**Hand-over after customer visit: air-driven rehabilitation glove, right hand**

The customer builds home exercise kits for a large care-equipment manufacturer, which reopens the price every year. They need a glove that closes and opens a weak hand after a stroke. It is a cheap product, and they want room for later savings without new approvals. Volume is 30,000 a year.

Their pump unit exists and stays. It has one air outlet, gives +1.5 bar to close and −0.85 bar to open, and vents when paused. The outlet is an 8 mm latching socket. Its latch needs a groove 1.8 mm wide and 6.4 mm in diameter, centred 3 mm inside the face. The pump may stand 0.8 m from the hand.

What the glove must do:
- Curl each finger through 180° and the thumb through 90°. The fastest programme closes the hand in 1 s.
- Hold 60 g at each digit's tip, 0.3 kg in the whole hand.
- Let a carer leave any digit out of the exercise, by hand, without tools.
- Fit fingers 18 to 20 mm across and a thumb 70 mm round at its root. A carer must be able to put it on a limp hand.
- Weigh no more than 250 g, since the arm is weak too.
- Stand no more than 35 mm above the back of the flat hand, to pass under a bed table.
- Last a year of daily use, about 90,000 strokes, indoors, with sweat and wiping.
- Allow a leaking air part to be changed without unpicking seams.

Our shop does injection and blow moulding, machining, sheet metal, die-cutting, sewing and assembly. Regular suppliers cover rubber, castings, springs, plating, printing, electronics, fasteners and pneumatic fittings.

---

**1. What one air line has to do**

All digits share one pressure, so each needs an actuator that closes under pressure and opens under vacuum. The largest static moment comes from a long finger holding 60 g. From its first bending point to the tip cap's station is 85 mm, so the load asks 0.06 × 9.81 × 85 = 50 N mm. The little finger needs 41 N mm over 70 mm, the thumb 32 N mm over 54 mm. Finger stiffness comes on top and differs from wearer to wearer, so spare torque matters.

**2. A bellows above a rail that hardly stretches**

A flat bladder over the knuckles is cheaper, but vacuum only flattens it. It would need return springs, which take their torque from closing. A bellows pushes and pulls. With its underside tied to a strip that bends but hardly stretches, it arches when it lengthens.

- **Size.** The folds are 16 mm across the crests and 10 mm at the roots. Their mean area is π/4 × 12.75² = 128 mm², so 1.5 bar pushes 19 N and −0.85 bar pulls 11 N.
- **Lever.** The axis lies 12 mm above the cloth, 11.4 mm above the middle of the rail's webs. That gives 19.15 × 11.4 = 218 N mm when straight, and 124 N mm to open. The crests clear the rail's 3.5 mm seats by 0.5 mm.
- **A slimmer bellows.** At 12 mm over 8 mm, with its axis at 10 mm, torque is 11.2 × 9.4 = 105 N mm. After the 50 N mm payload, 55 N mm is left to bend folds and web, about half of what the larger ones take at 30°.
- **Spring.** Folds and web are estimated to take (2.4 + 0.05 × angle) N mm a degree.

| Digit | Bending points | Angle at each | Torque left | Payload |
|---|---|---|---|---|
| Thumb | 4 | 22.5° | 139 N mm | 32 N mm |
| Long fingers | 6 | 30° | 101 N mm | 50 N mm |
| Little finger | 5 | 36° | 67 N mm | 41 N mm |

There are no pins, so nothing has to line up with the wearer's joints.

**3. Bellows: one seamless blow moulding a digit**

Joined cells would put a possible leak at every clip. Each bellows is blown in one from PP, in three lengths for five digits. Four crests fit in each 9 mm fold group. The wall is 0.25 mm at the crests, where it is blown furthest, 0.35 mm at the roots and 0.5 mm in the necks that the clips hold.

The grade must be a soft PP copolymer of about 125 MPa. Ordinary PP is some ten times as stiff and would not curl.

**4. Rail: flexure, tie and guide in one**

The rail is injection moulded in TPU, 95 Shore A. Each web is 15.4 × 1.2 mm. The thrust stresses it to 19/18.5 = 1 MPa. Taken as pin-ended, it buckles at π² × 133/5.9² = 38 N, against 11 N of vacuum pull. The tongue, 6 mm wide, is the weakest section: the thrust stresses it to 19/7.2 = 2.6 MPa, and as a pin-ended strut over the 7.75 mm between block and first seat it buckles at π² × 52/7.75² = 8.5 N, less than the pull. It must become wider or thicker, unless a trial under vacuum shows that its ends hold it well enough.

A fully curled long finger is about 33 mm longer along its back. Its pocket is cut 15 mm longer than the straight finger needs. The rail ends in a tongue that slides 6 mm under the base block before its T meets two shoulders, and the rail's own stretch gives about 2 mm. The last 10 mm must come from the cloth. The first seat is not bonded, so 22 mm of cloth shares the slide and stretches by 6/22 = 27%.

**5. Clips that let a bellows out sideways**

ABS clips rise through the rail's seats, which trap their flanges. Closed rings would have to be threaded over the 16 mm crests. These are open on one flank, with a 6.5 mm throat for the 9 mm neck. The tip cap and base block are open on the same side, so a leaking bellows comes out without touching a seam.

Under vacuum the folds alone would shut only after bending back 7° a flexure, 42° over a long finger. So each clip carries a stop, an ABS bar that reaches over the crests with 0.5 mm to spare and meets the next clip's bar when the digit is straight. An arm on the base block and a lug on the tip cap complete the row. It bears 124/19.9 = 6 N, and parts as the finger curls. The bars are bonded on, since a clip with such an arm would not pass up through its seat.

At the inlet, an aluminium ferrule squeezes the neck's 0.4 mm wall to 0.25 mm on an acetal nipple's 8.5 mm land.

**6. Leaving a digit out**

One outlet rules out a valve per digit in the pump, so each digit gets a bought quarter-turn cock on the glove. A shut cock traps the air. Shut on a curled finger, it holds that finger even when the pump vents. This is open: before release it takes a cock that vents its digit, or the customer's word that a warning will do.

Four cocks stand in front of the wrist box at 15.5 mm pitch. Two upright 23 mm handles, both shut, need more than 23 mm of pitch, which makes three gaps wider than the 61 mm box. Leaning the cocks 15° lets the handles overlap. A shut handle then passes the next stem with 15.0 − 11.5 − 2.5 = 1.0 mm. Forks on the box's base hold that lean. The thumb's cock sits on its own hose at the side of the hand.

**7. Air line**

A PP manifold in the box has four front ports, and two at the rear for supply and thumb. Hose is 6 × 4 mm polyurethane, bent no tighter than 18 mm. Cover and base clamp the two rear hoses onto their barbs as strain relief. The plug is acetal, 7.75 mm in diameter for the 8 mm socket, with the latch groove and an O-ring. No wire reaches the glove.

**8. Cloth**

The wrap is 3 mm loop-faced neoprene with two flaps that lap on the palm, so the hand part opens flat for a limp hand; the fingers still have to be fed into their pockets. The digits are 2 mm neoprene. Inside a finger pocket the girth is 19 + 2 × 6.5 + π × 9.5 = 62 mm. A 20 mm finger stretches that by 2%. The thumb's pocket is 70 mm round at its mouth.

**9. Making, at 30,000 a year**

- **Steel-rule die-cutting:** wrap, panels, bands, straps, hook tape and the PC face plate. Dies are cheap to change. The pockets are stretched over a form.
- **Blow moulding:** 150,000 bellows in three lengths.
- **Injection moulding:** rails, their sewn sockets, 810,000 identical clips and as many stops, caps, blocks, nipples, plug, manifold, bungs and box. Clips, caps and blocks are moulded along the digit, stops square to it, with 0.6° draft. Side cores form the windows of cap and block.
- **Plating:** the box's ABS rim.
- **Bought:** cocks, ferrules, hose, O-ring, and three 2.2 × 9.5 mm tapping screws.

**10. Assembly and service**

1. Sew all cloth, then the box's base and the five sockets, while nothing stiff is in the way.
2. Crimp each bellows to its nipple and test it for leaks.
3. Push clips and cap up through the rail, set the block over the tongue, bond a stop onto each clip with the rail held straight, and snap the bellows in from the side.
4. Snap and bond each block into its socket. Bond the seats from the second onward.
5. Weld the bungs, push hoses onto the manifold, lay it in the base, tape the rim and face plate into the cover, and screw the cover on from below.
6. Slide the cocks in, fit the branch tubes and plug, and cycle the glove.

To change a bellows, take the glove off, pull the tube off the nipple, fold the cloth so that the neighbouring base block swings clear, and snap the bellows out sideways.

**11. Check against the brief**

| Target | Verdict |
|---|---|
| Fingers 180°, thumb 90° | To be tested; by estimate, torque is left at full curl. In a full fist the thumb stops on the index finger at about 60°, and reaches 90° with the index cock shut. The little finger may touch the ring finger beyond about 150°. So with all five running the thumb misses its 90°: before release the customer has to say whether 90° with the index finger left out is enough, and whether the little finger may come to rest on the ring finger |
| 60 g a digit, 0.3 kg in all | To be tested; the worst digit has an estimated 67 N mm for a 41 N mm load, before the finger's own weight and stiffness. If these take more than the 26 N mm between, the bellows must grow |
| Closes in 1 s | To be tested; depends on the pump's flow |
| Any digit left out | Met, five cocks, to be shut while the hand is open |
| Hand sizes, limp hand | Girths met; finger length and donning to be tried on hands |
| 250 g | Estimated at 209 g; to be weighed |
| 35 mm height | Met, 29 mm at a shut cock handle, with the wrap under it |
| Pump 0.8 m away | Met, about 1.0 m of hose |
| Pump's socket | Latch met, with a groove 1.8 mm wide and 6.4 mm in diameter, 3 mm inside the face; the socket's depth, for a 13 mm spigot, is to be asked |
| 90,000 strokes | To be tested, once the fold strain below is settled |
| Sweat and wiping | Not shown; the customer has to name the cleaner, and plastics, cloth and adhesives must be tested in it and in sweat |
| Bellows changed without unpicking | To be tested; no seam is in the way, but the finger blocks stand closer together than the 10 mm ferrule is wide, so the cloth has to fold. Met for the rest: hoses and cocks pull off, and three screws free the manifold |
| Low price, later savings | Not costed; which changes need no new approval is a question for the customer |

Weak spots, all still open:
- Fold strain is estimated at 14 to 16% at full curl, so fatigue decides the bellows' life. Before release, fatigue data for the grade must cover that strain, or the folds must become deeper or more numerous.
- The stops are untried. Before release, and before any trial on a patient, they must be tried at −0.85 bar on a dummy hand; until then the glove does not count as protecting a weak finger from over-extension. An error of 0.1 mm lets a flexure bend back 0.3°, 1.7° over a long finger. The gaps between the stops open to as much as 13 mm, on the little finger. There the folds and web spring back with 151 N mm on top of the vacuum's 124 N mm, so a gap starts to shut with 275/19.9 = 14 N and ends with 6 N. The trial must also show whether the stops nip skin.
- The 10 mm that the cloth must give needs a trial on a hand. If it gives less, the pocket or the tongue's slide must be lengthened.

design.py (build123d, millimetres) builds the pieces and their assembly, and ends with product, the parts list, where each made piece names the folder of its shop programs. Its other words: bodies: what moves as one, the first standing still; joins: how the copies of a body hold; joints: a tree, each at 0 in the pose drawn; stops: copies that meet at the end of a range; cables: drawn only; order: each copy with the way it comes from, and how far; show: about six seconds of the product at work; stands: false if it is held, hung or bolted down; mounted: what a wall, door or bench holds; tube: a soft hose that may be pinched shut; slings: cloth or cord fast to two bodies; yearly: how many are made in a year; spec: the ratings, loads, sizes and flows of such a product; drives: what moves each axis; tools: tool points with their payload. Part 1 of 2:

FILE: design.py
"""Pneumatic hand rehabilitation glove for a right hand, standing as it is worn: fingers up, back toward -y."""
import functools
import math

from build123d import *

# Hand coordinates: X toward the little finger, Y from the cuff's edge toward the fingertips, Z out of the back of the hand.
# Digit coordinates: X from the base block toward the tip, Y to the left, Z up from the cloth.
# The pump unit is a controller in a cabinet of its own: the air line ends at the hose plug.

DRAFT = 0.6
PLAY = 0.25  # a side, between two mouldings
ON_BASE = (Align.CENTER, Align.CENTER, Align.MIN)

# Actuator: fold groups alternate with clips. A digit's bellows is one blow moulding and its rail one injection moulding, with no joint in either.
# Both are drawn in lengths that meet at the clips, one length to a flexure, so that they can bend there
PITCH, CLIP_L, AXIS_Z = 15.5, 6.5, 12
FOLDS_L = PITCH - CLIP_L
CREST_D, FOLDS, FOLD_PITCH, CREST_R = 16, 4, 2.4, 0.8
ROOT_D, ROOT_R, NECK_D = 10, 0.35, 9
CREST_WALL, ROOT_WALL, END_WALL, NECK_WALL = 0.25, 0.35, 0.4, 0.5  # the wall is thinnest where it is blown furthest
INLET_WALL = 0.4  # the blow pin sizes the inlet's bore
INLET_BORE = NECK_D - 2 * INLET_WALL
EYE_D, THROAT, INLET_THROAT, LEAD_IN = NECK_D + 0.2, NECK_D - 2.5, NECK_D - 0.8, 1  # the necks snap sideways into clips and cap
KNOB_D, KNOB_L, KNOB_R, KNOB_WALL = 12, 4.5, 1.2, 0.5  # shut end of the bellows, in front of the tip cap's rear wall
CLIP_W, CLIP_TOP, CLIP_CROWN, CLIP_R = 13, 19.2, 0.8, 1.1
CLIP_WALL, CLIP_WEB = 1.8, 2  # a frame round a slotted web
DIMPLE_D, DIMPLE_DEEP, DIMPLE_Y = 2.4, 0.15, 2.4
STOP_Z, STOP_T, STOP_W, STOP_R = 20.5, 1.5, 8, 1  # a bar on each clip reaches over the crests to the next, so that no flexure bends back
FOOT_LIP, FOOT_T, FOOT_PLAY = 1.1, 1.2, 0.1  # each post comes up through its seat, which traps its flange against the cloth
FOOT_CORE_H, FOOT_CORE_Z = 2.2, 2.5  # the cap's foot is cored out
CAP_L, CAP_TOP, CAP_RAKE, CAP_WALL = 11, 20.6, 4, 2
BLOCK_L, BLOCK_W, BLOCK_H, BLOCK_R, BLOCK_WALL, BLOCK_FLOOR = 15, 14.5, 22.5, 0.6, 2, 4.8
SEAT_END, SEAT_SIDE, SEAT_H, SEAT_R, NOSE_L = 1.25, 2.2, 3.5, 1, 2.5
RAIL_W = CLIP_W + 2 * SEAT_SIDE
WEB_T, WEB_W, WEB_R = 1.2, RAIL_W - 2 * SEAT_R, 0.6  # a web joins each seat to the next; it bends, and hardly stretches
# The rail's tongue ends in a T under the base block. It lets the rail ride forward over the knuckles by its stroke, and then ties it to the block
TIE_W, TIE_Z, TIE_R, TIE_FLARE, TEE_W, TEE_L, TIE_STROKE = 6, 1.2, 0.5, 4, 11, 5, 6
FIRST_BONDED = 2  # the first seat only lies on the cloth, so that 22 of cloth share that stroke
TIE_STOP, TIE_ROOF = TEE_L + TIE_STROKE - BLOCK_L / 2, TIE_Z + WEB_T + PLAY
HEEL_L, HEEL_W, HEEL_RIB = 7, 15, 1.2  # the block's seat has a ribbed heel, and is sewn to the wrap through that and through its floor
BLOCK_LIP = 0.8  # the block's flange snaps under the lips of that seat
FIRST_CLIP = BLOCK_L / 2 + FOLDS_L + CLIP_L / 2
CAP_SHIFT = (CAP_L - CLIP_L) / 2

# Air line: hose 6 x 4 on barbs for a 4 mm bore. No bend is tighter than three diameters.
HOSE_D, HOSE_BORE, SWELL = 6, 4, 0.6
BARB_D, BARB_FOOT, BARB_ROOT, BARB_TIP, BARB_L, BARB_CONE, AIR_D = 4.8, 4.7, 4.2, 3.9, 5.5, 3, 2
TAIL_L, TAIL_D, TAIL_CREST, TAIL_CONE, TAIL_SWELL, TAIL_FADE = 9.5, 4.9, 5.3, 4, 1, 2.5  # the manifold's rear barbs run through the box's wall
TAIL_SQUEEZE = 0.2  # there cover and base squeeze the hose onto the barb, behind its crest, by so much a side
NIPPLE_D, NIPPLE_THROAT, NIPPLE_FLANGE_D, NIPPLE_FLANGE_T, NIPPLE_BORE_D = 7, 6.4, 9.5, 1.2, 4
SPIGOT_L, SPIGOT_WALL, SPIGOT_GRIP, WAIST_L = 8, 1.3, 0.3, 2  # in the bellows' inlet neck: a smooth sealing land, and behind it a waist that the neck closes into
FERRULE_L, FERRULE_T = 7, 0.4  # crimped back to the neck's diameter, it squeezes the wall by a third on the land
COCK_D, COCK_BELOW, COCK_ABOVE, COCK_PLUG_D, COCK_SHOULDER = 8, 5.5, 4.5, 5, 4.3
HANDLE_L, HANDLE_W, HANDLE_T, HANDLE_Z, HUB_D, HUB_SINK_D, HUB_SINK = 23, 4.2, 2.5, 9.8, 10, 4, 1.5
COCK_TURN, COCK_LUG, COCK_LUG_H = 90, 30, 1.2  # stop lug
COCK_PITCH, COCK_Y, COCK_LEAN = 15.5, 20.8, 15  # the cocks lean, so that each handle clears the next
FORK_L, FORK_WALL, FORK_ABOVE, FORK_PLAY = 7, 1.5, 2.5, 0.05  # a fork on the box's base holds each at that lean
THUMB_COCK_AT, THUMB_COCK_TURN = (-42, 8, -2), (4, -80)
THUMB_LOOP = [((-24, -41, 4), (-1, 0, -0.4))]
FRONT_PORTS = [(k - 1.5) * COCK_PITCH for k in range(4)]
REAR_PORTS = [-COCK_PITCH, COCK_PITCH]
MAIN_D, MAIN_BORE, MAIN_L, MAIN_Y, MAIN_STUB, STUB_D, COLLAR_L = 8, 5, 53, -1, 6, 5.4, 1.5  # six-port manifold
COLLAR_D = HOSE_D + SWELL
BUNG_D, BUNG_L, BUNG_T = 7, 1.5, 1.2  # spin-welded on its flange
GRIP_D, GRIP_ROOT, GRIP_L, GRIP_RIBS = 10, 8.2, 13.5, 5  # hose plug
SOCKET_D, PLUG_L, PLUG_AIR_D, LATCH_D, LATCH_W, LATCH_AT = 8, 13, 2.8, 6.4, 1.8, 3  # for the pump unit's latching 8 mm socket
RING_BORE, RING_CORD, RING_AT, RING_SQUEEZE, GLAND_W = 5.5, 1.5, 9, 0.2, 2.1
HOSE_X, HOSE_DROP, HOSE_BEND, COIL_R, COIL_STEP, COIL_HALVES, HOSE_TAIL = 28, 66, 20, 30, 3.4, 7, 20

# Wrist box
BOX_AT, BOX_TURN = (10.5, 2.5), -4
BOX_W, BOX_D, BOX_H, BOX_WALL, BOX_FRONT_R, BOX_REAR_R = 61, 32, 17.4, 1.6, 5, 11
BOX_SHOULDER, BOX_TAPER, BOX_BEVEL, PORT_Z = 15.8, 0.5, 0.6, 11
RECESS_IN, RECESS_DEEP, BEZEL_W, BEZEL_H, FACE_T = 1.6, 0.8, 2.1, 1.8, 1
BEZEL_IN = RECESS_IN + PLAY
CEILING = BOX_H - RECESS_DEEP - 1.3
NOTCH_D, JAW_D = COLLAR_D + 2 * PLAY, COLLAR_D - 2 * TAIL_SQUEEZE
CRADLE_D = MAIN_D + PLAY
SCREWS = [(-22.5, -9.5), (22.5, -9.5), (0, 9)]  # from below: two lie clear of the cuff, and the wrap has a hole under the third
DRIVER_D = 5.5
# The base is machine-sewn to the wrap through thin lands: a groove at each side of the third screw, and a flange ahead of the cocks
STITCH_T, STITCH_Y, STITCH_X, STITCH_L, STITCH_W, FLANGE_W, FLANGE_L = 0.8, 7.5, 13.5, 15, 3, 42, 8
SCREW_D, SCREW_L, PILOT_D, CLEAR_D, BOSS_D, WELL_D, WELL_DEEP, POST_D, POST_H = 2.2, 9.5, 1.75, 2.6, 4.8, 4.8, 5, 7.2, 7.2
RIB_X, RIB_T, RIB_L = 0.75 * COCK_PITCH, 1.1, 10

# Cloth: faced neoprene. Outlines are corners (x, y, radius); an arm is (origin, heading, rolls), a roll (flat before it, angle, inner radius).
WRAP_T, BACK_T, POCKET_T, STRAP_T, HOOK_T = 3, 2, 2, 2, 1
FINGER_W, FINGER_DEEP, TIP_OVER, LITTLE_OVER, PAD_L, PAD_FLAT = 23, 20, 17, 19, 30, 3
THUMB_DEEP, GUSSET_W, GUSSET_R = 24, 11, 2  # the thumb has no band: a deeper pocket begins above its web, and a gusset covers the web's back
# A finger's back is three panels, with seams between the wearer's joints
KNUCKLE_SEAM = 3  # beyond the third clip; the next seam is at the fifth
WINDOW_L, WINDOW_W = 10, 26  # band and window on the palm side
HAND_DEEP, EDGE_R, HEEL_R = 37.5, 4, 10  # the wrap's two flaps lap on the open palm side
FLAP_HOOK_AT, FLAP_HOOK_TURN, FLAP_HOOK_SIZE = (74, -41), 60, (36, 22, 5)  # hook tape under the outer flap
THUMB_FOLD, LITTLE_FOLD, STRAP_FOLD = ((-34.5, 49), 209), ((45, 57.5), -13), ((-48, 88), 112)  # where the cloth leaves the back of the hand
THUMB_R, STRAP_R = 5, 7
THUMB_ROLL, THUMB_FACET, THUMB_DIP = 56, 17, 6
FINGERS = {"index": (-21.5, 68.5, 14), "middle": (-2.5, 76.5, 4.5), "ring": (19.5, 70, -2), "little": (38.5, 57.5, -10)}  # base block, and lean to the left
CLIPS = {"thumb": 4, "index": 6, "middle": 6, "ring": 6, "little": 5}
CURL = {"thumb": 90, "index": 180, "middle": 180, "ring": 180, "little": 180}
SEAM_Y = 82  # where blue meets black
FACET_SEAM = 12  # black ends so far beyond the middle of the thumb's base block
WEBS, WEB_ROOTS = [(-21.5, 125), (7, 126), (34, 111)], [-14, 8, 31]  # the webs between the fingers
THREAD_D, HEM, STITCH_STEP = 0.4, 6, 4
SLEEVE_SEAM = [(-6, 1), (4, 1), (14, -1), (24, -5), (38, -8), (60, -8.5), (84, -14)]  # down the web sleeve's middle
FLAP_SEAMS = [[(8, -52), (26, -50), (52, -52.5), (76, -55.5), (84, -51), (86, -39)], [(8, 0), (24, -5), (42, -10.5), (72, -23)]]  # the outer flap's hem, up to the strap
TACK_AT, TACK_TURN, TACK_L, TACK_W = (128, -28.5), -16, 14, 9  # a box of stitches holds the strap's end on that flap
HOOK_L, HOOK_W, HOOK_R, TAB_W, TAB_L, TAB_SKEW, TAB_HOOK = 23, 13, 2.5, 23, 67, -6.5, 20


def sin(a):
    return math.sin(math.radians(a))


def cos(a):
    return math.cos(math.radians(a))


def station(k):
    """Distance of clip k (from 1) from the base block's middle."""
    return FIRST_CLIP + (k - 1) * PITCH


def flexure(k):
    """Middle of the fold group behind clip k."""
    return station(k) - PITCH / 2


# ---------------------------------------------------------------- cloth rolled round the hand

def zones(rolls, t):
    """Each roll as (start, developed length, angle, inner radius)."""
    out, u = [], 0
    for flat, angle, radius in rolls:
        out.append((u + flat, math.radians(angle) * (radius + t / 2), angle, radius))
        u += flat + out[-1][1]
    return out


def arm_frame(arm):
    return Pos(*arm[0]) * Rot(0, 0, arm[1])


def rolled_place(arm, t, u):
    """Takes the flat at distance u along an arm to where it lies when rolled."""
    place = arm_frame(arm)
    for start, length, angle, radius in zones(arm[2], t):
        done = min(max((u - start) / length, 0), 1)
        place = place * Pos(start, 0, -radius) * Rot(0, angle * done, 0) * Pos(-start - length * done, 0, radius)
    return place


def on_arm(arm, corners):
    """Corners given along and across an arm, in the flat."""
    return [(*tuple((arm_frame(arm) * Pos(u, v)).position)[:2], r) for u, v, r in corners]


def pattern(corners):
    with BuildSketch() as flat:
        with BuildLine():
            Polyline([c[:2] for c in corners], close=True)
        make_face()
        for x, y, radius in corners:
            if radius:
                fillet(flat.vertices().sort_by_distance((x, y, 0))[0], radius)
    return flat.face()


def cloth(corners, t, arms=(), holes=()):
    """A die-cut pattern whose arms are rolled down; holes are (x, y, diameter) in what stays flat."""
    flat, far, solids = pattern(corners), 400, []
    middle = flat
    for arm in arms:
        own = arm_frame(arm).inverse() * flat
        spans = zones(arm[2], t)
        middle -= arm_frame(arm) * Pos(spans[0][0] + far / 2, 0) * Face.make_rect(far, far)
        for (start, length, angle, radius), stop in zip(spans, [s[0] for s in spans[1:]] + [far]):
            sections, steps = [], max(4, round(angle / 9))
            for u in (start + length * k / steps for k in range(steps + 1)):
                ends = [v.Y for v in own.intersect(Edge.make_line((u, -far), (u, far))).vertices()]
                rim = [(u, min(ends), 0), (u, max(ends), 0), (u, max(ends), t), (u, min(ends), t)]
                sections.append(rolled_place(arm, t, u) * Wire.make_polygon(rim))
            solids.append(Solid.make_loft(sections))
            strip = Pos((start + length + stop) / 2, 0) * Face.make_rect(stop - start - length, far)
            solids += [rolled_place(arm, t, stop) * Solid.extrude(face, (0, 0, t)) for face in own.intersect(strip).faces()]
    with BuildPart() as part:
        extrude(middle.face(), amount=t, dir=(0, 0, 1))
        for solid in solids:
            add(solid)
        for x, y, d in holes:
            with Locations((x, y)):
                Cylinder(d / 2, t, align=ON_BASE, mode=Mode.SUBTRACT)
    return part.part


THENAR_R = (HAND_DEEP - (THUMB_R + WRAP_T) * (1 - cos(THUMB_ROLL)) - THUMB_FACET * sin(THUMB_ROLL)) / (1 + cos(THUMB_ROLL)) - WRAP_T
FLAP_DEEP = HAND_DEEP + HOOK_T + WRAP_T
HEEL_FLAT = FLAP_DEEP - EDGE_R - HEEL_R - 2 * WRAP_T
THUMB_ARM = (*THUMB_FOLD, [(0, THUMB_ROLL, THUMB_R), (THUMB_FACET, 180 - THUMB_ROLL, THENAR_R)])
LITTLE_ARM = (*LITTLE_FOLD, [(0, 90, EDGE_R), (HEEL_FLAT, 90, HEEL_R)])
THUMB_U = zones(THUMB_ARM[2], WRAP_T)[0][1] + THUMB_FACET / 2
WRAP_PLACE = Pos(0, 0, -WRAP_T)
DIGITS = {
    "thumb": WRAP_PLACE * rolled_place(THUMB_ARM, WRAP_T, THUMB_U) * Pos(THUMB_U, 0, WRAP_T) * Rot(0, 0, THUMB_DIP - 90),
    **{name: Pos(x, y) * Rot(0, 0, 90 + lean) for name, (x, y, lean) in FINGERS.items()},
}
THUMB_SLANT = math.tan(math.radians(THUMB_DIP))
CUFF_EDGE = [(-4, 0, 20), *on_arm(THUMB_ARM, [(38, 42, 40)])]


def digit_point(name, x, y):
    return tuple((DIGITS[name] * Pos(x, y)).position)[:2]


WRAP = [
    (-38, SEAM_Y, 0), *on_arm(THUMB_ARM, [(-1, -22, 6), (THUMB_U - 9, -FACET_SEAM / cos(THUMB_DIP) - 9 * THUMB_SLANT, 0), (THUMB_U + 12, -FACET_SEAM / cos(THUMB_DIP) + 12 * THUMB_SLANT, 0),
                                         (56, -6, 30), (92, 36, 14), (78, 76, 8)]),
    *CUFF_EDGE[::-1], *on_arm(LITTLE_ARM, [(-1, -59, 0), (26, -55, 60), (88, -63, 10), (94, -28, 14), (42, -4, 30), (6, 6, 6), (1, 20, 0)]), (50.5, SEAM_Y, 0),
]
BOX = Pos(*BOX_AT) * Rot(0, 0, BOX_TURN)
WRAP_HOLES = [(*tuple((BOX * Pos(*SCREWS[-1])).position)[:2], DRIVER_D)]

STRAP_ARM = (*STRAP_FOLD, [(0, 90, STRAP_R), (HOOK_T + FLAP_DEEP - 2 * STRAP_R, 90, STRAP_R)])
SLEEVE_ARM = (*STRAP_FOLD, [(flat, angle, radius + STRAP_T) for flat, angle, radius in STRAP_ARM[2]])
TAB = arm_frame(STRAP_ARM) * Rot(0, 0, TAB_SKEW)
TAB_END = [(*tuple((TAB * Pos(-TAB_L, side * TAB_W / 2)).position)[:2], TAB_W / 2 - 0.5) for side in (-1, 1)]
# The strap goes on through the web of the thumb and across the palm to the outer flap
STRAP = [*TAB_END, *on_arm(STRAP_ARM, [(-3, 12.5, 10), (20, 1, 20), (56, 0, 40), (142, -24, 7), (138, -40, 7), (56, -16, 60), (34, -16, 20), (12, -7, 10), (-6, -11.3, 10)])]
SLEEVE = on_arm(SLEEVE_ARM, [(-2, -11, 1), (-1, -5, 5), (-7, 1, 4), (-4, 8, 6), (-4, 14, 1), (4, 14, 8), (22, 2, 20), (62, 2, 30),
                             (88, -4, 2), (83, -25, 2), (62, -18, 40), (36, -18, 20), (14, -7.5, 8), (3, -11, 3)])


def knuckle_edge(name):
    return [(*digit_point(name, KNUCKLE_END, y), 0) for y in (-HALF, HALF)]


HALF = FINGER_W / 2
INNER = HALF - POCKET_T
KNUCKLE_END = station(3) + KNUCKLE_SEAM
KNUCKLES = {
    "index": [(-37, SEAM_Y, 0), (WEB_ROOTS[0], SEAM_Y, 0), (*WEBS[0], 0), *knuckle_edge("index"), (*digit_point("index", station(2), 9), 20)],
    "middle": [(WEB_ROOTS[0], SEAM_Y, 0), (WEB_ROOTS[1], SEAM_Y, 0), (*WEBS[1], 0), *knuckle_edge("middle"), (*WEBS[0], 0)],
    "ring": [(WEB_ROOTS[1], SEAM_Y, 0), (WEB_ROOTS[2], SEAM_Y, 0), (*WEBS[2], 0), *knuckle_edge("ring"), (*WEBS[1], 0)],
    "little": [(WEB_ROOTS[2], SEAM_Y, 0), (52, SEAM_Y, 0), (*digit_point("little", station(2) + 8, -INNER), 10), *knuckle_edge("little"), (*WEBS[2], 0)],
    "thumb": [(FACET_SEAM, 1 - INNER, 0), (station(3) - GUSSET_W, -INNER - GUSSET_W, 6), (station(3), -INNER - GUSSET_W, 0), (station(3), INNER, 0), (FACET_SEAM, INNER, 0)],
}
GUSSET_ARM = ((0, 0.5 - INNER), -90, [(0, 90, GUSSET_R)])
MID_L = 2 * PITCH - KNUCKLE_SEAM
MID_PANEL = [(0, -INNER, 0), (MID_L, -INNER, 0), (MID_L, INNER, 0), (0, INNER, 0)]
TIP_L, SHORT_TIP_L = 2 * PITCH + TIP_OVER, PITCH + LITTLE_OVER
BAND_LEG = FINGER_DEEP - HALF
BAND_ARM = ((0, 0), 0, [(BAND_LEG, 180, HALF - POCKET_T)])
BAND_GIRTH = 2 * BAND_LEG + math.pi * (HALF - POCKET_T / 2)
BAND = [(0, -MID_L, 0), (BAND_GIRTH, -MID_L, 0), (BAND_GIRTH, 0, 0), ((BAND_GIRTH + WINDOW_W) / 2 + 2, 0, 6), ((BAND_GIRTH + WINDOW_W) / 2 - 5, -WINDOW_L, 8),
        ((BAND_GIRTH - WINDOW_W) / 2 + 5, -WINDOW_L, 8), ((BAND_GIRTH - WINDOW_W) / 2 - 2, 0, 6), (0, 0, 0)]
HOOK, FLAP_HOOK = ([(sx * l / 2, sy * w / 2, r) for sx, sy in ((-1, -1), (1, -1), (1, 1), (-1, 1))] for l, w, r in ((HOOK_L, HOOK_W, HOOK_R), FLAP_HOOK_SIZE))


def tip_outline(length):
    return [(0, -INNER, 0), (length - POCKET_T, -INNER, INNER - 0.05), (length - POCKET_T, INNER, INNER - 0.05), (0, INNER, 0)]


def make_wrap():
    return cloth(WRAP, WRAP_T, [THUMB_ARM, LITTLE_ARM], WRAP_HOLES)


def make_index_panel():
    return cloth(KNUCKLES["index"], BACK_T)


def make_middle_panel():
    return cloth(KNUCKLES["middle"], BACK_T)


def make_ring_panel():
    return cloth(KNUCKLES["ring"], BACK_T)


def make_little_panel():
    return cloth(KNUCKLES["little"], BACK_T)


def make_thumb_panel():
    return cloth(KNUCKLES["thumb"], BACK_T, [GUSSET_ARM])


def make_finger_panel():
    return cloth(MID_PANEL, BACK_T)


def make_tip_panel():
    return cloth(tip_outline(TIP_L), BACK_T)


def make_little_tip_panel():
    return cloth(tip_outline(SHORT_TIP_L), BACK_T)


def make_finger_band():
    return cloth(BAND, POCKET_T, [BAND_ARM])


def make_thumb_strap():
    return cloth(STRAP, STRAP_T, [STRAP_ARM])


def make_web_sleeve():
    return cloth(SLEEVE, STRAP_T, [SLEEVE_ARM])


def make_hook_patch():
    return cloth(HOOK, HOOK_T)


def make_flap_hook():
    return cloth(FLAP_HOOK, HOOK_T)


def fingertip(length, deep, pad, inset, past=0):
    """The form of a fingertip, pad up: round in plan, and thinning toward the nail. past carries it on beyond its open end and its rim."""
    radius, centre = HALF - inset, length - HALF
    rows = [(x, radius) for x in (-past + (centre + past) * k / 6 for k in range(6))]
    rows += [(centre + radius * sin(a), radius * cos(a)) for a in (0, 14, 28, 42, 56, 70, 83)]
    with BuildPart() as part:
        for x, half in rows:
            fall = max(0, x - length + pad + inset / 2) / pad
            side = BACK_T + (deep - HALF - BACK_T) * (1 - fall ** 2)
            with BuildSketch(Plane.YZ.offset(x)):
                with BuildLine():
                    Polyline((-half, side), (-half, -past), (half, -past), (half, side))
                    ThreePointArc((half, side), (0, side + half * (1 - PAD_FLAT * fall ** 2 / radius)), (-half, side))
                make_face()
        loft()
    return part.part


def pocket(*size):
    outside, room = fingertip(*size, 0), fingertip(*size, POCKET_T, 1)
    with BuildPart() as part:
        add(outside)
        add(room, mode=Mode.SUBTRACT)
    return part.part


POCKET, LITTLE_POCKET, THUMB_POCKET = (TIP_L, FINGER_DEEP, PAD_L), (SHORT_TIP_L, FINGER_DEEP, PAD_L), (TIP_L, THUMB_DEEP, TIP_L)


def make_pocket():
    return pocket(*POCKET)


def make_little_pocket():
    return pocket(*LITTLE_POCKET)


def make_thumb_pocket():
    return pocket(*THUMB_POCKET)


# ---------------------------------------------------------------- actuator

def turned(profile):
    """Revolves (x, radius) points about X; a third number rounds that corner."""
    section = pattern([(*point, 0)[:3] for point in profile])
    with BuildPart() as part:
        with BuildSketch():
            add(section)
        revolve(axis=Axis.X)
    return part.part


def barb(start, way=1):
    """Outside of a barb for 4 mm hose, from its shoulder to its tip."""
    crest = start + way * (BARB_L - BARB_CONE)
    return [(start, BARB_FOOT / 2), (crest, BARB_ROOT / 2), (crest, BARB_D / 2), (start + way * BARB_L, BARB_TIP / 2)]


LONGEST = max(CLIPS.values())
NIPPLE_SEAT = BLOCK_WALL - BLOCK_L / 2
NIPPLE_SHOULDER = -BLOCK_L / 2 - 0.1 - NIPPLE_FLANGE_T
INLET = NIPPLE_SEAT + NIPPLE_FLANGE_T


def bellows_bends(clips, inside):
    """The bends of a bellows' outer or inner skin, from inlet to knob: centre (x, r) and radius, positive at a root."""
    root = lambda x, d, floor, flank: (x, d / 2 + ROOT_R + inside * (flank - floor), ROOT_R + inside * flank)
    crest = lambda x, d, radius, wall: (x, d / 2 - radius, inside * wall - radius)
    bends = []
    for k in range(1, clips + 2):
        xs = [flexure(k) + (n - FOLDS) * FOLD_PITCH / 2 for n in range(2 * FOLDS + 1)]
        folds = [root(x, ROOT_D, ROOT_WALL, ROOT_WALL) if n % 2 else crest(x, CREST_D, CREST_R, CREST_WALL) for n, x in enumerate(xs[1:-1])]
        bends += [root(xs[0], NECK_D, INLET_WALL if k == 1 else NECK_WALL, END_WALL), *folds, root(xs[-1], NECK_D, NECK_WALL, END_WALL)]
    shoulder = flexure(clips + 1) + FOLDS_L / 2 + CAP_WALL
    return bends + [root(shoulder - ROOT_R, NECK_D, NECK_WALL, KNOB_WALL), *(crest(x, KNOB_D, KNOB_R, KNOB_WALL) for x in (shoulder + KNOB_R + 0.1, shoulder + KNOB_L - KNOB_R))]


def bellows_form(clips, inside=False, mouth=INLET):
    """The solid within a bellows' outer or inner skin."""
    bends = bellows_bends(clips, inside)
    flank = lambda a, b: math.degrees(math.atan2(b[1] - a[1], b[0] - a[0]) + math.asin((a[2] - b[2]) / math.dist(a[:2], b[:2])))
    headings = [0, *map(flank, bends, bends[1:]), -90]
    arcs = [[(x + radius * sin(h), r - radius * cos(h)) for h in (enter, (enter + leave) / 2, leave)] for (x, r, radius), enter, leave in zip(bends, headings, headings[1:])]
    with BuildPart() as part:
        with BuildSketch():
            with BuildLine():
                Polyline(arcs[-1][-1], (arcs[-1][-1][0], 0), (mouth, 0), (mouth, arcs[0][0][1]), arcs[0][0])
                for arc in arcs:
                    ThreePointArc(arc)
                for arc, after in zip(arcs, arcs[1:]):
                    Line(arc[-1], after[0])
            make_face()
        revolve(axis=Axis.X)
    return part.part


@functools.cache
def bellows(clips):
    """A digit's whole bellows, seamless from its inlet neck to its shut knob."""
    outside, air = bellows_form(clips), bellows_form(clips, inside=True)
    with BuildPart() as part:
        add(outside)
        add(air, mode=Mode.SUBTRACT)
    return part.part


def length_of(moulding, k, first=False, last=False, past=0):
    """What lies at flexure k of a bellows or rail: from so far past one clip's middle to as far past the next, or to the moulding's end."""
    with BuildPart() as part:
        with Locations((-flexure(k), 0)):
            add(moulding)
        if not first:
            split(bisect_by=Plane.YZ.offset(past - PITCH / 2), keep=Keep.TOP)
        if not last:
            split(bisect_by=Plane.YZ.offset(past + PITCH / 2), keep=Keep.BOTTOM)
    return part.part


def make_inlet_cell():
    return length_of(bellows(LONGEST), 1, first=True)


def make_bellows_cell():
    return length_of(bellows(LONGEST), 2)


def make_tip_cell():
    return length_of(bellows(LONGEST), LONGEST + 1, last=True)


def post_section(width, top, crown, radius, cored=False, sole=0, lip=FOOT_LIP, lead=0):
    """A post on a flanged foot, drawn across the digit."""
    side = width / 2
    right = [(side + lip - lead, sole)] * bool(lead) + [(side + lip, sole + lead), (side + lip, sole + FOOT_T), (side, sole + FOOT_T), (side, top - crown)]
    with BuildSketch() as section:
        with BuildLine():
            Polyline([(-y, z) for y, z in right[::-1]] + right, close=not crown)
            if crown:
                ThreePointArc(right[-1], (0, top), (-side, top - crown))
        make_face()
        fillet(section.vertices().group_by(Axis.Y)[-1], radius)
        if cored:
            with Locations((0, FOOT_CORE_Z)):
                SlotOverall(width - 2 * CLIP_WALL, FOOT_CORE_H, mode=Mode.SUBTRACT)
    return section.sketch


def keyhole(diameter=EYE_D, throat=THROAT):
    """An eye on the bellows' axis, open to the right through a narrower throat with a lead-in."""
    lip, mouth = -math.sqrt(diameter ** 2 - throat ** 2) / 2 - LEAD_IN, -BLOCK_W / 2 - 0.5
    upper = [(0, throat / 2), (lip, throat / 2), (mouth, throat / 2 + LEAD_IN)]
    with BuildSketch() as hole:
        with Locations((0, AXIS_Z)):
            Circle(diameter / 2)
            Polygon(*upper, *[(y, -z) for y, z in upper[::-1]], align=None)
    return hole.sketch


def wall_slot(first, last, *size):
    """A keyhole through an end wall of cap or block."""
    hole = keyhole(*size)
    with BuildPart() as part:
        with BuildSketch(Plane.YZ.offset(first)):
            add(hole)
        extrude(amount=last - first)
    return part.part


def clip_hollow(side):
    """The clip is cored out on each side of its web."""
    floor, roof = CLIP_WALL, CLIP_TOP - CLIP_CROWN / 2 - CLIP_WALL
    with BuildPart() as part:
        with BuildSketch(Plane.YZ.offset(side * CLIP_L / 2)):
            with Locations((0, (floor + roof) / 2)):
                RectangleRounded(CLIP_W - 2 * CLIP_WALL, roof - floor, CLIP_R)
        extrude(amount=-side * (CLIP_L - CLIP_WEB) / 2, taper=DRAFT)
    return part.part


def make_clip():
    section, hole, hollows = post_section(CLIP_W, CLIP_TOP, CLIP_CROWN, CLIP_R), keyhole(), [clip_hollow(-1), clip_hollow(1)]
    ball = (DIMPLE_D ** 2 / 4 + DIMPLE_DEEP ** 2) / (2 * DIMPLE_DEEP)
    with BuildPart() as part:
        with BuildSketch(Plane.YZ.offset(-CLIP_L / 2)):
            add(section)
            add(hole, mode=Mode.SUBTRACT)
        extrude(amount=CLIP_L, taper=DRAFT)
        add(hollows, mode=Mode.SUBTRACT)
        with Locations([(0, y, CLIP_TOP - CLIP_CROWN * (2 * y / CLIP_W) ** 2 + ball - DIMPLE_DEEP) for y in (-DIMPLE_Y, DIMPLE_Y)]):
            Sphere(ball, mode=Mode.SUBTRACT)
    return part.part


def make_stop():
    """Bonded onto a clip, whose dimples place it; its front end meets the next stop, or the cap, when the digit is straight."""
    clip = make_clip()
    with BuildPart() as part:
        with BuildSketch(Plane.XY.offset(STOP_Z)):
            with Locations((-CLIP_L / 2, 0)):
                RectangleRounded(PITCH, STOP_W, STOP_R, align=(Align.MIN, Align.CENTER))
        extrude(amount=STOP_T, taper=DRAFT)
        with BuildSketch(Plane.XY.offset(STOP_Z)):
            RectangleRounded(CLIP_L, STOP_W, STOP_R)
        extrude(amount=CLIP_TOP - CLIP_CROWN - STOP_Z, taper=DRAFT)
        add(clip, mode=Mode.SUBTRACT)
    return part.part


def stop_arm(first, last, low):
    """On cap or block: an end of the row of stops."""
    with BuildPart() as part:
        with BuildSketch(Plane.YZ.offset(first)):
            with Locations((0, low)):
                Rectangle(STOP_W, STOP_Z + STOP_T - low, align=(Align.CENTER, Align.MIN))
        extrude(amount=last - first, taper=DRAFT)
    return part.part


def cap_slot():
    return wall_slot(-CAP_L / 2 - 1, CAP_WALL - CAP_L / 2 + 0.2)


def cap_window():
    """Room for the bellows' knob, through the cap's flanks."""
    rear, front, low, high = CAP_WALL - CAP_L / 2 - 0.1, CAP_L / 2 - CAP_WALL, AXIS_Z - KNOB_D / 2 - 2 * PLAY, AXIS_Z + KNOB_D / 2 + 2 * PLAY
    outline = pattern([(rear, low, 0.4), (front, low, 0.4), (front, AXIS_Z, 2), (rear + KNOB_L + PLAY, high, 0.4), (rear, high, 0.4)])
    with BuildPart() as part:
        with BuildSketch(Plane.XZ.offset(CLIP_W / 2 + 1)):
            add(outline)
        extrude(amount=-CLIP_W - 2, taper=DRAFT)
    return part.part


def make_tip_cap():
    section, slot, window = post_section(CLIP_W, CAP_TOP, CLIP_CROWN, CLIP_R, cored=True), cap_slot(), cap_window()
    lug = stop_arm(-CAP_L / 2, CAP_WALL - CAP_L / 2, CAP_TOP - 1)
    with BuildPart() as part:
        with BuildSketch(Plane.YZ.offset(-CAP_L / 2)):
            add(section)
        extrude(amount=CAP_L, taper=DRAFT)
        add(lug)
        with BuildSketch(Plane.XZ):
            Polygon((CAP_L / 2, AXIS_Z), (CAP_L, AXIS_Z), (CAP_L, CAP_TOP), (CAP_L / 2 - CAP_RAKE, CAP_TOP), align=None)
        extrude(amount=CLIP_W, both=True, mode=Mode.SUBTRACT)
        add([slot, window], mode=Mode.SUBTRACT)
    return part.part


def block_window():
    with BuildPart() as part:
        with BuildSketch(Plane.XZ.offset(BLOCK_W / 2 + 1)):
            with Locations((0, (BLOCK_H + BLOCK_FLOOR - BLOCK_WALL) / 2)):
                RectangleRounded(BLOCK_L - 2 * BLOCK_WALL + 0.3, BLOCK_H - BLOCK_WALL - BLOCK_FLOOR + 0.3, 0.8)
        extrude(amount=-BLOCK_W - 2, taper=DRAFT)
    return part.part


def nipple_slot():
    return wall_slot(-BLOCK_L / 2 - 1, NIPPLE_SEAT + 0.2, NIPPLE_D + 0.2, NIPPLE_THROAT)


def tee_room():
    """Under the block, from its rear to the shoulders that stop the T."""
    with BuildPart() as part:
        with BuildSketch(Plane.YZ.offset(TIE_STOP)):
            Rectangle(TEE_W + 2 * PLAY, TIE_ROOF, align=(Align.CENTER, Align.MIN))
        extrude(amount=-TIE_STOP - BLOCK_L / 2, taper=-DRAFT)
    return part.part


def tie_gate():
    """Between those shoulders."""
    with BuildPart() as part:
        with BuildSketch(Plane.YZ.offset(TIE_STOP)):
            Rectangle(TIE_W + 2 * TIE_R, TIE_ROOF, align=(Align.CENTER, Align.MIN))
        extrude(amount=BLOCK_L / 2 - TIE_STOP, taper=-DRAFT)
    return part.part


def make_base_block():
    section = post_section(BLOCK_W, BLOCK_H, 0, BLOCK_R, sole=STITCH_T, lip=BLOCK_LIP, lead=0.6)
    arm = stop_arm(BLOCK_L / 2 - 1, BLOCK_L / 2 + FOLDS_L, STOP_Z)
    ways = [block_window(), wall_slot(0, BLOCK_L, EYE_D, INLET_THROAT), nipple_slot(), tee_room(), tie_gate()]
    with BuildPart() as part:
        with BuildSketch(Plane.YZ.offset(-BLOCK_L / 2)):
            add(section)
        extrude(amount=BLOCK_L, taper=DRAFT)
        add(arm)
        add(ways, mode=Mode.SUBTRACT)
    return part.part


LAND_FROM, NIPPLE_END, SPIGOT_D = INLET + WAIST_L, INLET + SPIGOT_L, INLET_BORE + SPIGOT_GRIP
NIPPLE_BORE = [(NIPPLE_END, SPIGOT_D / 2 - SPIGOT_WALL + 0.1), (INLET + 1, SPIGOT_D / 2 - SPIGOT_WALL), (NIPPLE_SEAT, NIPPLE_BORE_D / 2),
               (NIPPLE_SHOULDER, AIR_D / 2 + 0.1), (NIPPLE_SHOULDER - BARB_L, AIR_D / 2)]


def flange(x, before, after):
    """A flange from x on, drafted on both faces, between two diameters."""
    return [(x, before / 2), (x + 0.05, NIPPLE_FLANGE_D / 2), (x + NIPPLE_FLANGE_T - 0.05, NIPPLE_FLANGE_D / 2), (x + NIPPLE_FLANGE_T, after / 2)]


def make_nipple():
    """Its two flanges straddle the base block's rear wall; the ferrule squeezes the bellows' neck onto its spigot."""
    spigot = [(LAND_FROM, INLET_BORE / 2), (LAND_FROM, SPIGOT_D / 2), (NIPPLE_END - LEAD_IN, SPIGOT_D / 2), (NIPPLE_END, SPIGOT_D / 2 - 0.4)]
    return turned(barb(NIPPLE_SHOULDER, -1)[::-1] + flange(NIPPLE_SHOULDER, BARB_FOOT, NIPPLE_D)[1:] + flange(NIPPLE_SEAT, NIPPLE_D, INLET_BORE) + spigot + NIPPLE_BORE)


def foot_room(x, length, width):
    """Under a seat: the room for a post's flange."""
    return Pos(x, 0) * Box(length + 2 * FOOT_PLAY, width + 2 * FOOT_LIP + 2 * FOOT_PLAY, FOOT_T, align=ON_BASE)


def seat(x, length, width):
    """A raised collar round a post's foot."""
    room = foot_room(x, length, width)
    with BuildPart() as part:
        with BuildSketch():
            with Locations((x, 0)):
                RectangleRounded(length + 2 * SEAT_END, width + 2 * SEAT_SIDE, SEAT_R)
        extrude(amount=SEAT_H, taper=2)
        add(room, mode=Mode.SUBTRACT)
        with Locations((x, 0)):
            Box(length + 2 * FOOT_PLAY, width + 2 * FOOT_PLAY, SEAT_H, align=ON_BASE, mode=Mode.SUBTRACT)
    return part.part


def rail_feet(clips):
    return [(station(k), CLIP_L, CLIP_W) for k in range(1, clips + 1)] + [(station(clips + 1) + CAP_SHIFT, CAP_L, CLIP_W)]


def tongue():
    """The rail's tongue in plan, from the first seat, whose whole width it takes, back to its T."""
    face, rear = FIRST_CLIP - CLIP_L / 2 - SEAT_END, -BLOCK_L / 2
    left = [(face + SEAT_END / 2, WEB_W / 2, 0), (face, WEB_W / 2, 0), (face - TIE_FLARE, TIE_W / 2, 2), (rear + TEE_L, TIE_W / 2, TIE_R), (rear + TEE_L, TEE_W / 2, TIE_R), (rear, TEE_W / 2, 1)]
    return pattern(left + [(x, -y, r) for x, y, r in left[::-1]])


WEB_L = FOLDS_L - 2 * SEAT_END


def web_section():
    """A web from the side: it runs into both seats with a radius."""
    end, face, top = (WEB_L + SEAT_END) / 2, WEB_L / 2, WEB_T + WEB_R + 0.1
    return pattern([(-end, 0, 0), (end, 0, 0), (end, top, 0), (face + 0.05, top, 0), (face, WEB_T, WEB_R), (-face, WEB_T, WEB_R), (-face - 0.05, top, 0), (-end, top, 0)])


NOSE_FROM = CAP_SHIFT + CAP_L / 2 + SEAT_END / 2


@functools.cache
def rail(clips):
    """A digit's whole rail: a tongue, a seat for each clip and for the cap, a web from each seat to the next, and a flat nose."""
    seats, web, tie = [seat(*foot) for foot in rail_feet(clips)], web_section(), tongue()
    with BuildPart() as part:
        add(seats)
        with BuildSketch(Plane.XZ):
            with Locations([(flexure(k), 0) for k in range(2, clips + 2)]):
                add(web)
        extrude(amount=WEB_W / 2, both=True)
        with BuildSketch():
            with Locations((station(clips + 1) + NOSE_FROM, 0)):
                RectangleRounded(NOSE_L + SEAT_END / 2, WEB_W, SEAT_R, align=(Align.MIN, Align.CENTER))
        extrude(amount=WEB_T)
        with BuildSketch(Plane.XY.offset(TIE_Z)):
            add(tie)
        extrude(amount=WEB_T, dir=(0, 0, 1))
    return part.part


WEB_FROM = CLIP_L / 2 + SEAT_END + WEB_R + 0.1


def make_rail_heel():
    return length_of(rail(LONGEST), 1, first=True, past=WEB_FROM)


def make_rail_link():
    return length_of(rail(LONGEST), 2, past=WEB_FROM)


def make_rail_tip():
    return length_of(rail(LONGEST), LONGEST + 1, last=True, past=WEB_FROM)


def lip_rooms():
    """Under the lips of the block's seat: a slot on each side of the floor, for the block's flange."""
    with BuildPart() as part:
        with Locations([(0, side * ((BLOCK_W + BLOCK_LIP) / 2 + FOOT_PLAY - PLAY / 2)) for side in (-1, 1)]):
            Box(BLOCK_L + 2 * FOOT_PLAY, BLOCK_LIP + PLAY, STITCH_T + FOOT_T, align=ON_BASE)
    return part.part


def make_rail_root():
    """The base block's seat: a socket whose floor and heel are sewn to the wrap, with a notch in front for the rail's tongue."""
    rooms, rear = lip_rooms(), -BLOCK_L / 2 - SEAT_END / 2
    with BuildPart() as part:
        with BuildSketch():
            RectangleRounded(BLOCK_L + 2 * SEAT_END, BLOCK_W + 2 * SEAT_SIDE, SEAT_R)
        extrude(amount=SEAT_H, taper=2)
        with BuildSketch():
            with Locations((rear - HEEL_L / 2, 0)):
                RectangleRounded(HEEL_L, HEEL_W, 0.5)
        extrude(amount=STITCH_T)
        with BuildSketch(Plane.XZ.offset(HEEL_W / 2 - 0.5)):
            Polygon((rear, 0), (rear, SEAT_H - 0.1), (rear - HEEL_L + 0.5, STITCH_T), (rear - HEEL_L + 0.5, 0), align=None)
        rib = extrude(amount=-HEEL_RIB)
        mirror(rib, Plane.XZ)
        with Locations((0, 0, STITCH_T)):
            Box(BLOCK_L + 2 * FOOT_PLAY, BLOCK_W + 2 * FOOT_PLAY, SEAT_H, align=ON_BASE, mode=Mode.SUBTRACT)
            with Locations((BLOCK_L / 2, 0)):
                Box(4 * SEAT_END, TIE_W + 2 * TIE_R, SEAT_H, align=ON_BASE, mode=Mode.SUBTRACT)
        add(rooms, mode=Mode.SUBTRACT)
    return part.part


# ---------------------------------------------------------------- wrist box

def box_outline(inset):
    w, d, front, rear = BOX_W / 2 - inset, BOX_D / 2 - inset, max(BOX_FRONT_R - inset, 0.5), BOX_REAR_R - inset
    return [(-w, -d, rear), (w, -d, rear), (w, d, front), (-w, d, front)]


def box_form(levels):
    """A solid through (height, inset) levels of the box's outline."""
    faces = [Pos(0, 0, z) * pattern(box_outline(inset)) for z, inset in levels]
    with BuildPart() as part:
        loft(faces, ruled=True)
    return part.part


def box_room():
    return box_form([(0, BOX_WALL), (CEILING, BOX_WALL + BOX_TAPER)])


PORTS = [(x, 1, NOTCH_D) for x in FRONT_PORTS] + [(x, -1, JAW_D) for x in REAR_PORTS]
SHELF_HALF, FORK_Y = FRONT_PORTS[-1] + NOTCH_D / 2, COCK_Y - FORK_L / 2
SHELF_END = FORK_Y + FORK_L
SHELF_LEFT = FRONT_PORTS[0] - (PORT_Z * sin(COCK_LEAN) + COCK_D / 2 + FORK_PLAY + FORK_WALL) / cos(COCK_LEAN)


def box_notches():
    """Ways through the cover's walls for the tubes and for the base's shelf, open below."""
    with BuildPart() as part:
        for x, side, d in PORTS:
            with BuildSketch(Plane.XZ.offset(-side * (BOX_D / 2 - 1))):
                with Locations((x, PORT_Z)):
                    Circle(d / 2)
                    Polygon((-d / 2, 0), (-d / 2 - PLAY, -PORT_Z), (d / 2 + PLAY, -PORT_Z), (d / 2, 0), align=None)
            extrude(amount=2, both=True)
        with Locations((0, BOX_D / 2 - 1)):
            Box(2 * FRONT_PORTS[-1], 4, BOX_WALL + PLAY, align=ON_BASE)
    return part.part


def make_box_cover():
    outside, room, notches = box_form([(0, 0), (BOX_SHOULDER, BOX_TAPER), (BOX_H, BOX_TAPER + BOX_BEVEL)]), box_room(), box_notches()
    recess = box_form([(BOX_H - RECESS_DEEP, RECESS_IN), (BOX_H, RECESS_IN - 0.05)])
    with BuildPart() as part:
        add(outside)
        add([room, recess, notches], mode=Mode.SUBTRACT)
        with BuildSketch(Plane.XY.offset(CEILING)):
            with Locations(SCREWS):
                Circle(BOSS_D / 2 + 0.15)
        extrude(amount=POST_H - CEILING, taper=1)
        with BuildSketch(Plane.XY.offset(CEILING)):
            with Locations([(x, MAIN_Y) for x in (-RIB_X, RIB_X)]):
                Rectangle(RIB_T, RIB_L)
        extrude(amount=-2.5)
        with Locations((0, MAIN_Y, PORT_Z)):
            Cylinder(CRADLE_D / 2, 3 * RIB_X, rotation=(0, 90, 0), mode=Mode.SUBTRACT)
        with Locations([(x, y, POST_H) for x, y in SCREWS]):
            Cone(PILOT_D / 2 + 0.05, PILOT_D / 2 - 0.05, CEILING - POST_H, align=ON_BASE, mode=Mode.SUBTRACT)
    return part.part


def screw_wells():
    with BuildPart() as part:
        with Locations(SCREWS):
            Cone(WELL_D / 2 + 0.05, WELL_D / 2 - 0.05, WELL_DEEP, align=ON_BASE)
    return part.part


def cock_fork():
    """Two leaning cheeks and a floor, drawn across the box; the cock slides in from the front as its barb enters the link tube."""
    room, reach = COCK_D + 2 * FORK_PLAY, 2 * PORT_Z
    with BuildSketch() as fork:
        with Locations(Pos(0, PORT_Z) * Rot(0, 0, -COCK_LEAN)):
            with Locations((0, FORK_ABOVE)):
                Rectangle(room + 2 * FORK_WALL, reach, align=(Align.CENTER, Align.MAX))
            with Locations((0, -COCK_BELOW - FORK_PLAY)):
                Rectangle(room, reach, align=(Align.CENTER, Align.MIN), mode=Mode.SUBTRACT)
            with Locations((0, -COCK_BELOW - FORK_PLAY - FORK_WALL)):
                Rectangle(room, reach, align=(Align.CENTER, Align.MAX), mode=Mode.SUBTRACT)
        with Locations((0, STITCH_T)):
            Rectangle(reach, reach, align=(Align.CENTER, Align.MIN), mode=Mode.INTERSECT)
    return fork.sketch


def fork_draft():
    """The wedge by which the forks' backs are drafted."""
    with BuildPart() as part:
        with BuildSketch(Plane.YZ):
            Polygon((FORK_Y, BOX_WALL), (FORK_Y + BOX_H * sin(1), BOX_WALL + BOX_H), (FORK_Y, BOX_WALL + BOX_H), align=None)
        extrude(amount=BOX_W, both=True)
    return part.part


def make_box_base():
    plate, wells, fork, wedge = box_form([(0, BOX_WALL + PLAY), (BOX_WALL, BOX_WALL + PLAY + 0.1)]), screw_wells(), cock_fork(), fork_draft()
    inside, outside = BOX_D / 2 - BOX_FRONT_R, BOX_D / 2 + PLAY
    shelf = pattern([(-SHELF_HALF, inside, 0), (SHELF_HALF, inside, 0), (SHELF_HALF, outside, 0), (BOX_W / 2, outside, 0.5), (BOX_W / 2, SHELF_END, 0),
                     (SHELF_LEFT, SHELF_END, 0), (SHELF_LEFT, outside, 0.5), (-SHELF_HALF, outside, 0)])
    with BuildPart() as part:
        add(plate)
        extrude(shelf, amount=BOX_WALL, dir=(0, 0, 1))
        with BuildSketch():
            with Locations((0, SHELF_END)):
                RectangleRounded(FLANGE_W, 2 * FLANGE_L, FLANGE_L / 2)
        extrude(amount=STITCH_T)
        with BuildSketch(Plane.XZ.offset(-FORK_Y)):
            with Locations([(x, 0) for x in FRONT_PORTS]):
                add(fork)
        extrude(amount=-FORK_L, taper=DRAFT)
        add(wedge, mode=Mode.SUBTRACT)
        for x, side, d in PORTS:
            with BuildSketch():
                with Locations((x, side * (BOX_D / 2 - 1.3))):
                    Rectangle(d - 0.1, 2.2)
            extrude(amount=PORT_Z - 1.5, taper=1)
            with Locations((x, side * (BOX_D / 2 - 1.3), PORT_Z)):
                Cylinder(d / 2, 3, rotation=(90, 0, 0), mode=Mode.SUBTRACT)
        with BuildSketch(Plane.XY.offset(BOX_WALL)):
            with Locations(SCREWS):
                Circle(POST_D / 2)
        extrude(amount=POST_H - BOX_WALL, taper=1)
        with BuildSketch(Plane.XY.offset(BOX_WALL)):
            with Locations([(x, MAIN_Y) for x in (-RIB_X, RIB_X)]):
                Rectangle(RIB_T, RIB_L)
        extrude(amount=PORT_Z - BOX_WALL - 1.8, taper=DRAFT)
        with Locations((0, MAIN_Y, PORT_Z)):
            Cylinder(CRADLE_D / 2, 3 * RIB_X, rotation=(0, 90, 0), mode=Mode.SUBTRACT)
        add(wells, mode=Mode.SUBTRACT)
        with Locations(SCREWS):
            Cylinder(CLEAR_D / 2, POST_H, align=ON_BASE, mode=Mode.SUBTRACT)
        with BuildSketch(Plane.XY.offset(STITCH_T)):
            with Locations([(x, STITCH_Y) for x in (-STITCH_X, STITCH_X)]):
                SlotOverall(STITCH_L, STITCH_W)
        extrude(amount=BOX_WALL - STITCH_T, mode=Mode.SUBTRACT)
    return part.part


def make_bezel():
    outer, inner = (pattern(box_outline(inset)) for inset in (BEZEL_IN, BEZEL_IN + BEZEL_W))
    with BuildPart() as part:
        with BuildSketch():
            add(outer)
            add(inner, mode=Mode.SUBTRACT)
        extrude(amount=BEZEL_H)
        fillet(part.edges().group_by(Axis.Z)[-1], BEZEL_H - FACE_T)
    return part.part


FACE = box_outline(BEZEL_IN + BEZEL_W + PLAY + 0.1)


def make_face_plate():
    return cloth(FACE, FACE_T)


TAIL_CREST_AT = BOX_D / 2 + MAIN_Y + 0.5
REAR_SHOULDER = TAIL_CREST_AT + TAIL_CONE - TAIL_L


def manifold_cores():
    """The two halves of the main bore, and the bores of the front and rear ports."""
    main = [turned([(0, 0), (0, MAIN_BORE / 2 - 0.3), (end * MAIN_L / 2, MAIN_BORE / 2), (end * MAIN_L / 2, 0)]) for end in (1, -1)]
    pin = lambda length: turned([(0, 0), (0, AIR_D / 2), (length, AIR_D / 2 + length / 100), (length, 0)])
    return main, [Pos(x, 0) * Rot(0, 0, 90) * pin(MAIN_STUB + BARB_L) for x in FRONT_PORTS], [Pos(x, 0) * Rot(0, 0, -90) * pin(REAR_SHOULDER + TAIL_L) for x in REAR_PORTS]


def make_manifold():
    main, front_bores, rear_bores = manifold_cores()
    collar = REAR_SHOULDER - COLLAR_L
    front = turned([(0, 0), (0, STUB_D / 2), (MAIN_STUB, STUB_D / 2), *barb(MAIN_STUB), (MAIN_STUB + BARB_L, 0)])
    rear = turned([(0, 0), (0, STUB_D / 2), (collar, STUB_D / 2), (collar, COLLAR_D / 2), (REAR_SHOULDER, COLLAR_D / 2), (REAR_SHOULDER, TAIL_D / 2),
                   (TAIL_CREST_AT, TAIL_D / 2), (TAIL_CREST_AT, TAIL_CREST / 2), (REAR_SHOULDER + TAIL_L, BARB_TIP / 2), (REAR_SHOULDER + TAIL_L, 0)])
    with BuildPart() as part:
        Cylinder(MAIN_D / 2, MAIN_L, rotation=(0, 90, 0))
        with Locations([(x, 0) for x in FRONT_PORTS]):
            add(front, rotation=(0, 0, 90))
        with Locations([(x, 0) for x in REAR_PORTS]):
            add(rear, rotation=(0, 0, -90))
        add([*main, *front_bores, *rear_bores], mode=Mode.SUBTRACT)
    return part.part

def make_bung():
    """Shuts an end of the manifold's main bore."""
    spigot = (MAIN_BORE - PLAY) / 2
    return turned([(-BUNG_L, 0), (-BUNG_L, spigot - 0.3), (0.3 - BUNG_L, spigot), (0, spigot), (0, BUNG_D / 2), (BUNG_T, BUNG_D / 2), (BUNG_T, 0)])


PLUG_END = GRIP_L + PLUG_L
PLUG_D, GLAND_D = SOCKET_D - PLAY, SOCKET_D - 2 * RING_CORD * (1 - RING_SQUEEZE)
PLUG_BORE = [(PLUG_END, PLUG_AIR_D / 2 + 0.15), (GRIP_L / 4, PLUG_AIR_D / 2 - 0.1), (GRIP_L / 4, AIR_D / 2 - 0.1), (-BARB_L, AIR_D / 2)]


def make_hose_plug():
    """Barb, ribbed grip, and a spigot with a groove for the socket's latch and one for the O-ring."""
    rib = GRIP_L / (2 * GRIP_RIBS - 1)
    ribs = [(k * rib + e * rib, (GRIP_ROOT if k % 2 else GRIP_D) / 2) for k in range(2 * GRIP_RIBS - 1) for e in (0, 1)]
    grooves = [(GRIP_L + middle + side * width / 2, d / 2) for middle, width, floor in ((LATCH_AT, LATCH_W, LATCH_D), (RING_AT, GLAND_W, GLAND_D))
               for side, d in ((-1, PLUG_D), (-1, floor), (1, floor), (1, PLUG_D))]
    return turned(barb(0, -1)[::-1] + ribs + [(GRIP_L, PLUG_D / 2), *grooves, (PLUG_END - LEAD_IN, PLUG_D / 2), (PLUG_END, PLUG_D / 2 - 0.6)] + PLUG_BORE)


# ---------------------------------------------------------------- bought parts

def make_o_ring():
    with BuildPart() as part:
        Torus((RING_BORE + RING_CORD) / 2, RING_CORD / 2)
    return part.part


def make_ferrule():
    """As crimped; its far end keeps a bell mouth, so that it can't cut the neck."""
    bore, bell = NECK_D / 2, FERRULE_L - 0.6
    return turned([(0, bore), (0, bore + FERRULE_T), (bell, bore + FERRULE_T), (FERRULE_L, bore + FERRULE_T + PLAY), (FERRULE_L, bore + PLAY), (bell, bore)])


def make_screw():
    with BuildPart() as part:
        with BuildSketch(Plane.XZ):
            Polygon((0, -SCREW_L), (0.2, -SCREW_L), (SCREW_D / 2, 1.76 - SCREW_L), (SCREW_D / 2, 0), (2.1, 0), (2.1, 1.06), (1.4, 1.83), (0, 1.83), align=None)
        revolve(axis=Axis.Z)
    return part.part


def sector(radius, first, last, z0, z1):
    with BuildPart() as part:
        with BuildSketch(Plane.XZ.rotated((0, 0, first))):
            Polygon((0, z0), (radius, z0), (radius, z1), (0, z1), align=None)
        revolve(axis=Axis.Z, revolution_arc=last - first)
    return part.part


def make_cock_body():
    tip = COCK_SHOULDER + BARB_L
    ports = turned([(-tip, 0), *barb(-COCK_SHOULDER, -1)[::-1], (-COCK_SHOULDER, HOSE_D / 2), (COCK_SHOULDER, HOSE_D / 2), *barb(COCK_SHOULDER), (tip, 0)])
    notch = sector(COCK_D, -COCK_TURN - COCK_LUG / 2, COCK_LUG / 2, COCK_ABOVE - COCK_LUG_H, COCK_ABOVE)
    with BuildPart() as part:
        with Locations((0, 0, -COCK_BELOW)):
            Cylinder(COCK_D / 2, COCK_BELOW + COCK_ABOVE, align=ON_BASE)
        fillet(part.edges().sort_by(Axis.Z)[0], 1)
        add(ports)
        with Locations((0, 0, 1.5 - COCK_BELOW)):
            Cylinder(COCK_PLUG_D / 2, 2 * COCK_ABOVE, align=ON_BASE, mode=Mode.SUBTRACT)
        Cylinder(AIR_D / 2, 2 * tip, rotation=(0, 90, 0), mode=Mode.SUBTRACT)
        add(notch, mode=Mode.SUBTRACT)
    return part.part


def make_cock_plug():
    lug = sector(COCK_D / 2, -COCK_LUG / 2, COCK_LUG / 2, COCK_ABOVE - COCK_LUG_H + 0.1, COCK_ABOVE + 0.3)
    with BuildPart() as part:
        with BuildSketch(Plane.XY.offset(HANDLE_Z)) as handle:
            Circle(HUB_D / 2)
            SlotOverall(HANDLE_L, HANDLE_W)
            fillet([v for v in handle.vertices() if abs(math.hypot(v.X, v.Y) - HUB_D / 2) < 0.01], 2.5)
        extrude(amount=HANDLE_T)
        fillet(part.edges().group_by(Axis.Z)[-1], 0.7)
        with Locations((0, 0, 1.7 - COCK_BELOW)):
            Cylinder(COCK_PLUG_D / 2, COCK_BELOW + HANDLE_Z, align=ON_BASE)
        with Locations((0, 0, COCK_ABOVE)):
            Cylinder(COCK_D / 2 - 0.8, 0.3, align=ON_BASE)
        add(lug)
        Cylinder(AIR_D / 2, COCK_D, rotation=(0, 90, 0), mode=Mode.SUBTRACT)
        with Locations((0, 0, HANDLE_Z + HANDLE_T - HUB_SINK)):
            Cylinder(HUB_SINK_D / 2, HUB_SINK, align=ON_BASE, mode=Mode.SUBTRACT)
    return part.part


def two_bends(p, d, q, e):
    """Two arcs from p, heading d, to q, heading e, the tighter as wide as it can be."""
    span = q - p

    def arcs(lead):
        trail = (span.dot(span) / 2 - lead * span.dot(d)) / (span.dot(e) + lead * (1 - d.dot(e)))
        first = Edge.make_tangent_arc(p, d, ((p + d * lead) * trail + (q - e * trail) * lead) / (lead + trail))
        return [first, Edge.make_tangent_arc(first @ 1, first % 1, q)]

    return max((arcs(span.length * percent / 100) for percent in range(8, 46)), key=lambda pair: min(arc.radius for arc in pair))


# A hose's outside where it is swollen on a barb, from the barb's shoulder
CUFF = [(0, COLLAR_D / 2), (BARB_L - BARB_CONE + 0.5, COLLAR_D / 2), (BARB_L, HOSE_D / 2)]
TAIL_CUFF = [(0, COLLAR_D / 2), (TAIL_L - TAIL_CONE - 0.3, COLLAR_D / 2), (TAIL_L - TAIL_CONE + 0.5, (HOSE_D + TAIL_SWELL) / 2), (TAIL_L - 1, COLLAR_D / 2), (TAIL_L + TAIL_FADE, HOSE_D / 2)]


def hose_way(start, end, first=CUFF, via=(), run=()):
    """start, end: each barb's shoulder, X toward its tip; first: the cuff at the start; via: (point, heading) on its way; run: bends that are given."""
    a, b = Plane(start * Pos(first[-1][0], 0)), Plane(end * Pos(BARB_L, 0))
    stops = [(a.origin, a.x_dir), *((Vector(p), Vector(d).normalized()) for p, d in via), (b.origin, -b.x_dir)]
    if run:
        return [*two_bends(*stops[0], run[0] @ 0, run[0] % 0), *run, *two_bends(run[-1] @ 1, run[-1] % 1, *stops[-1])]
    return [arc for here, there in zip(stops, stops[1:]) for arc in two_bends(*here, *there)]
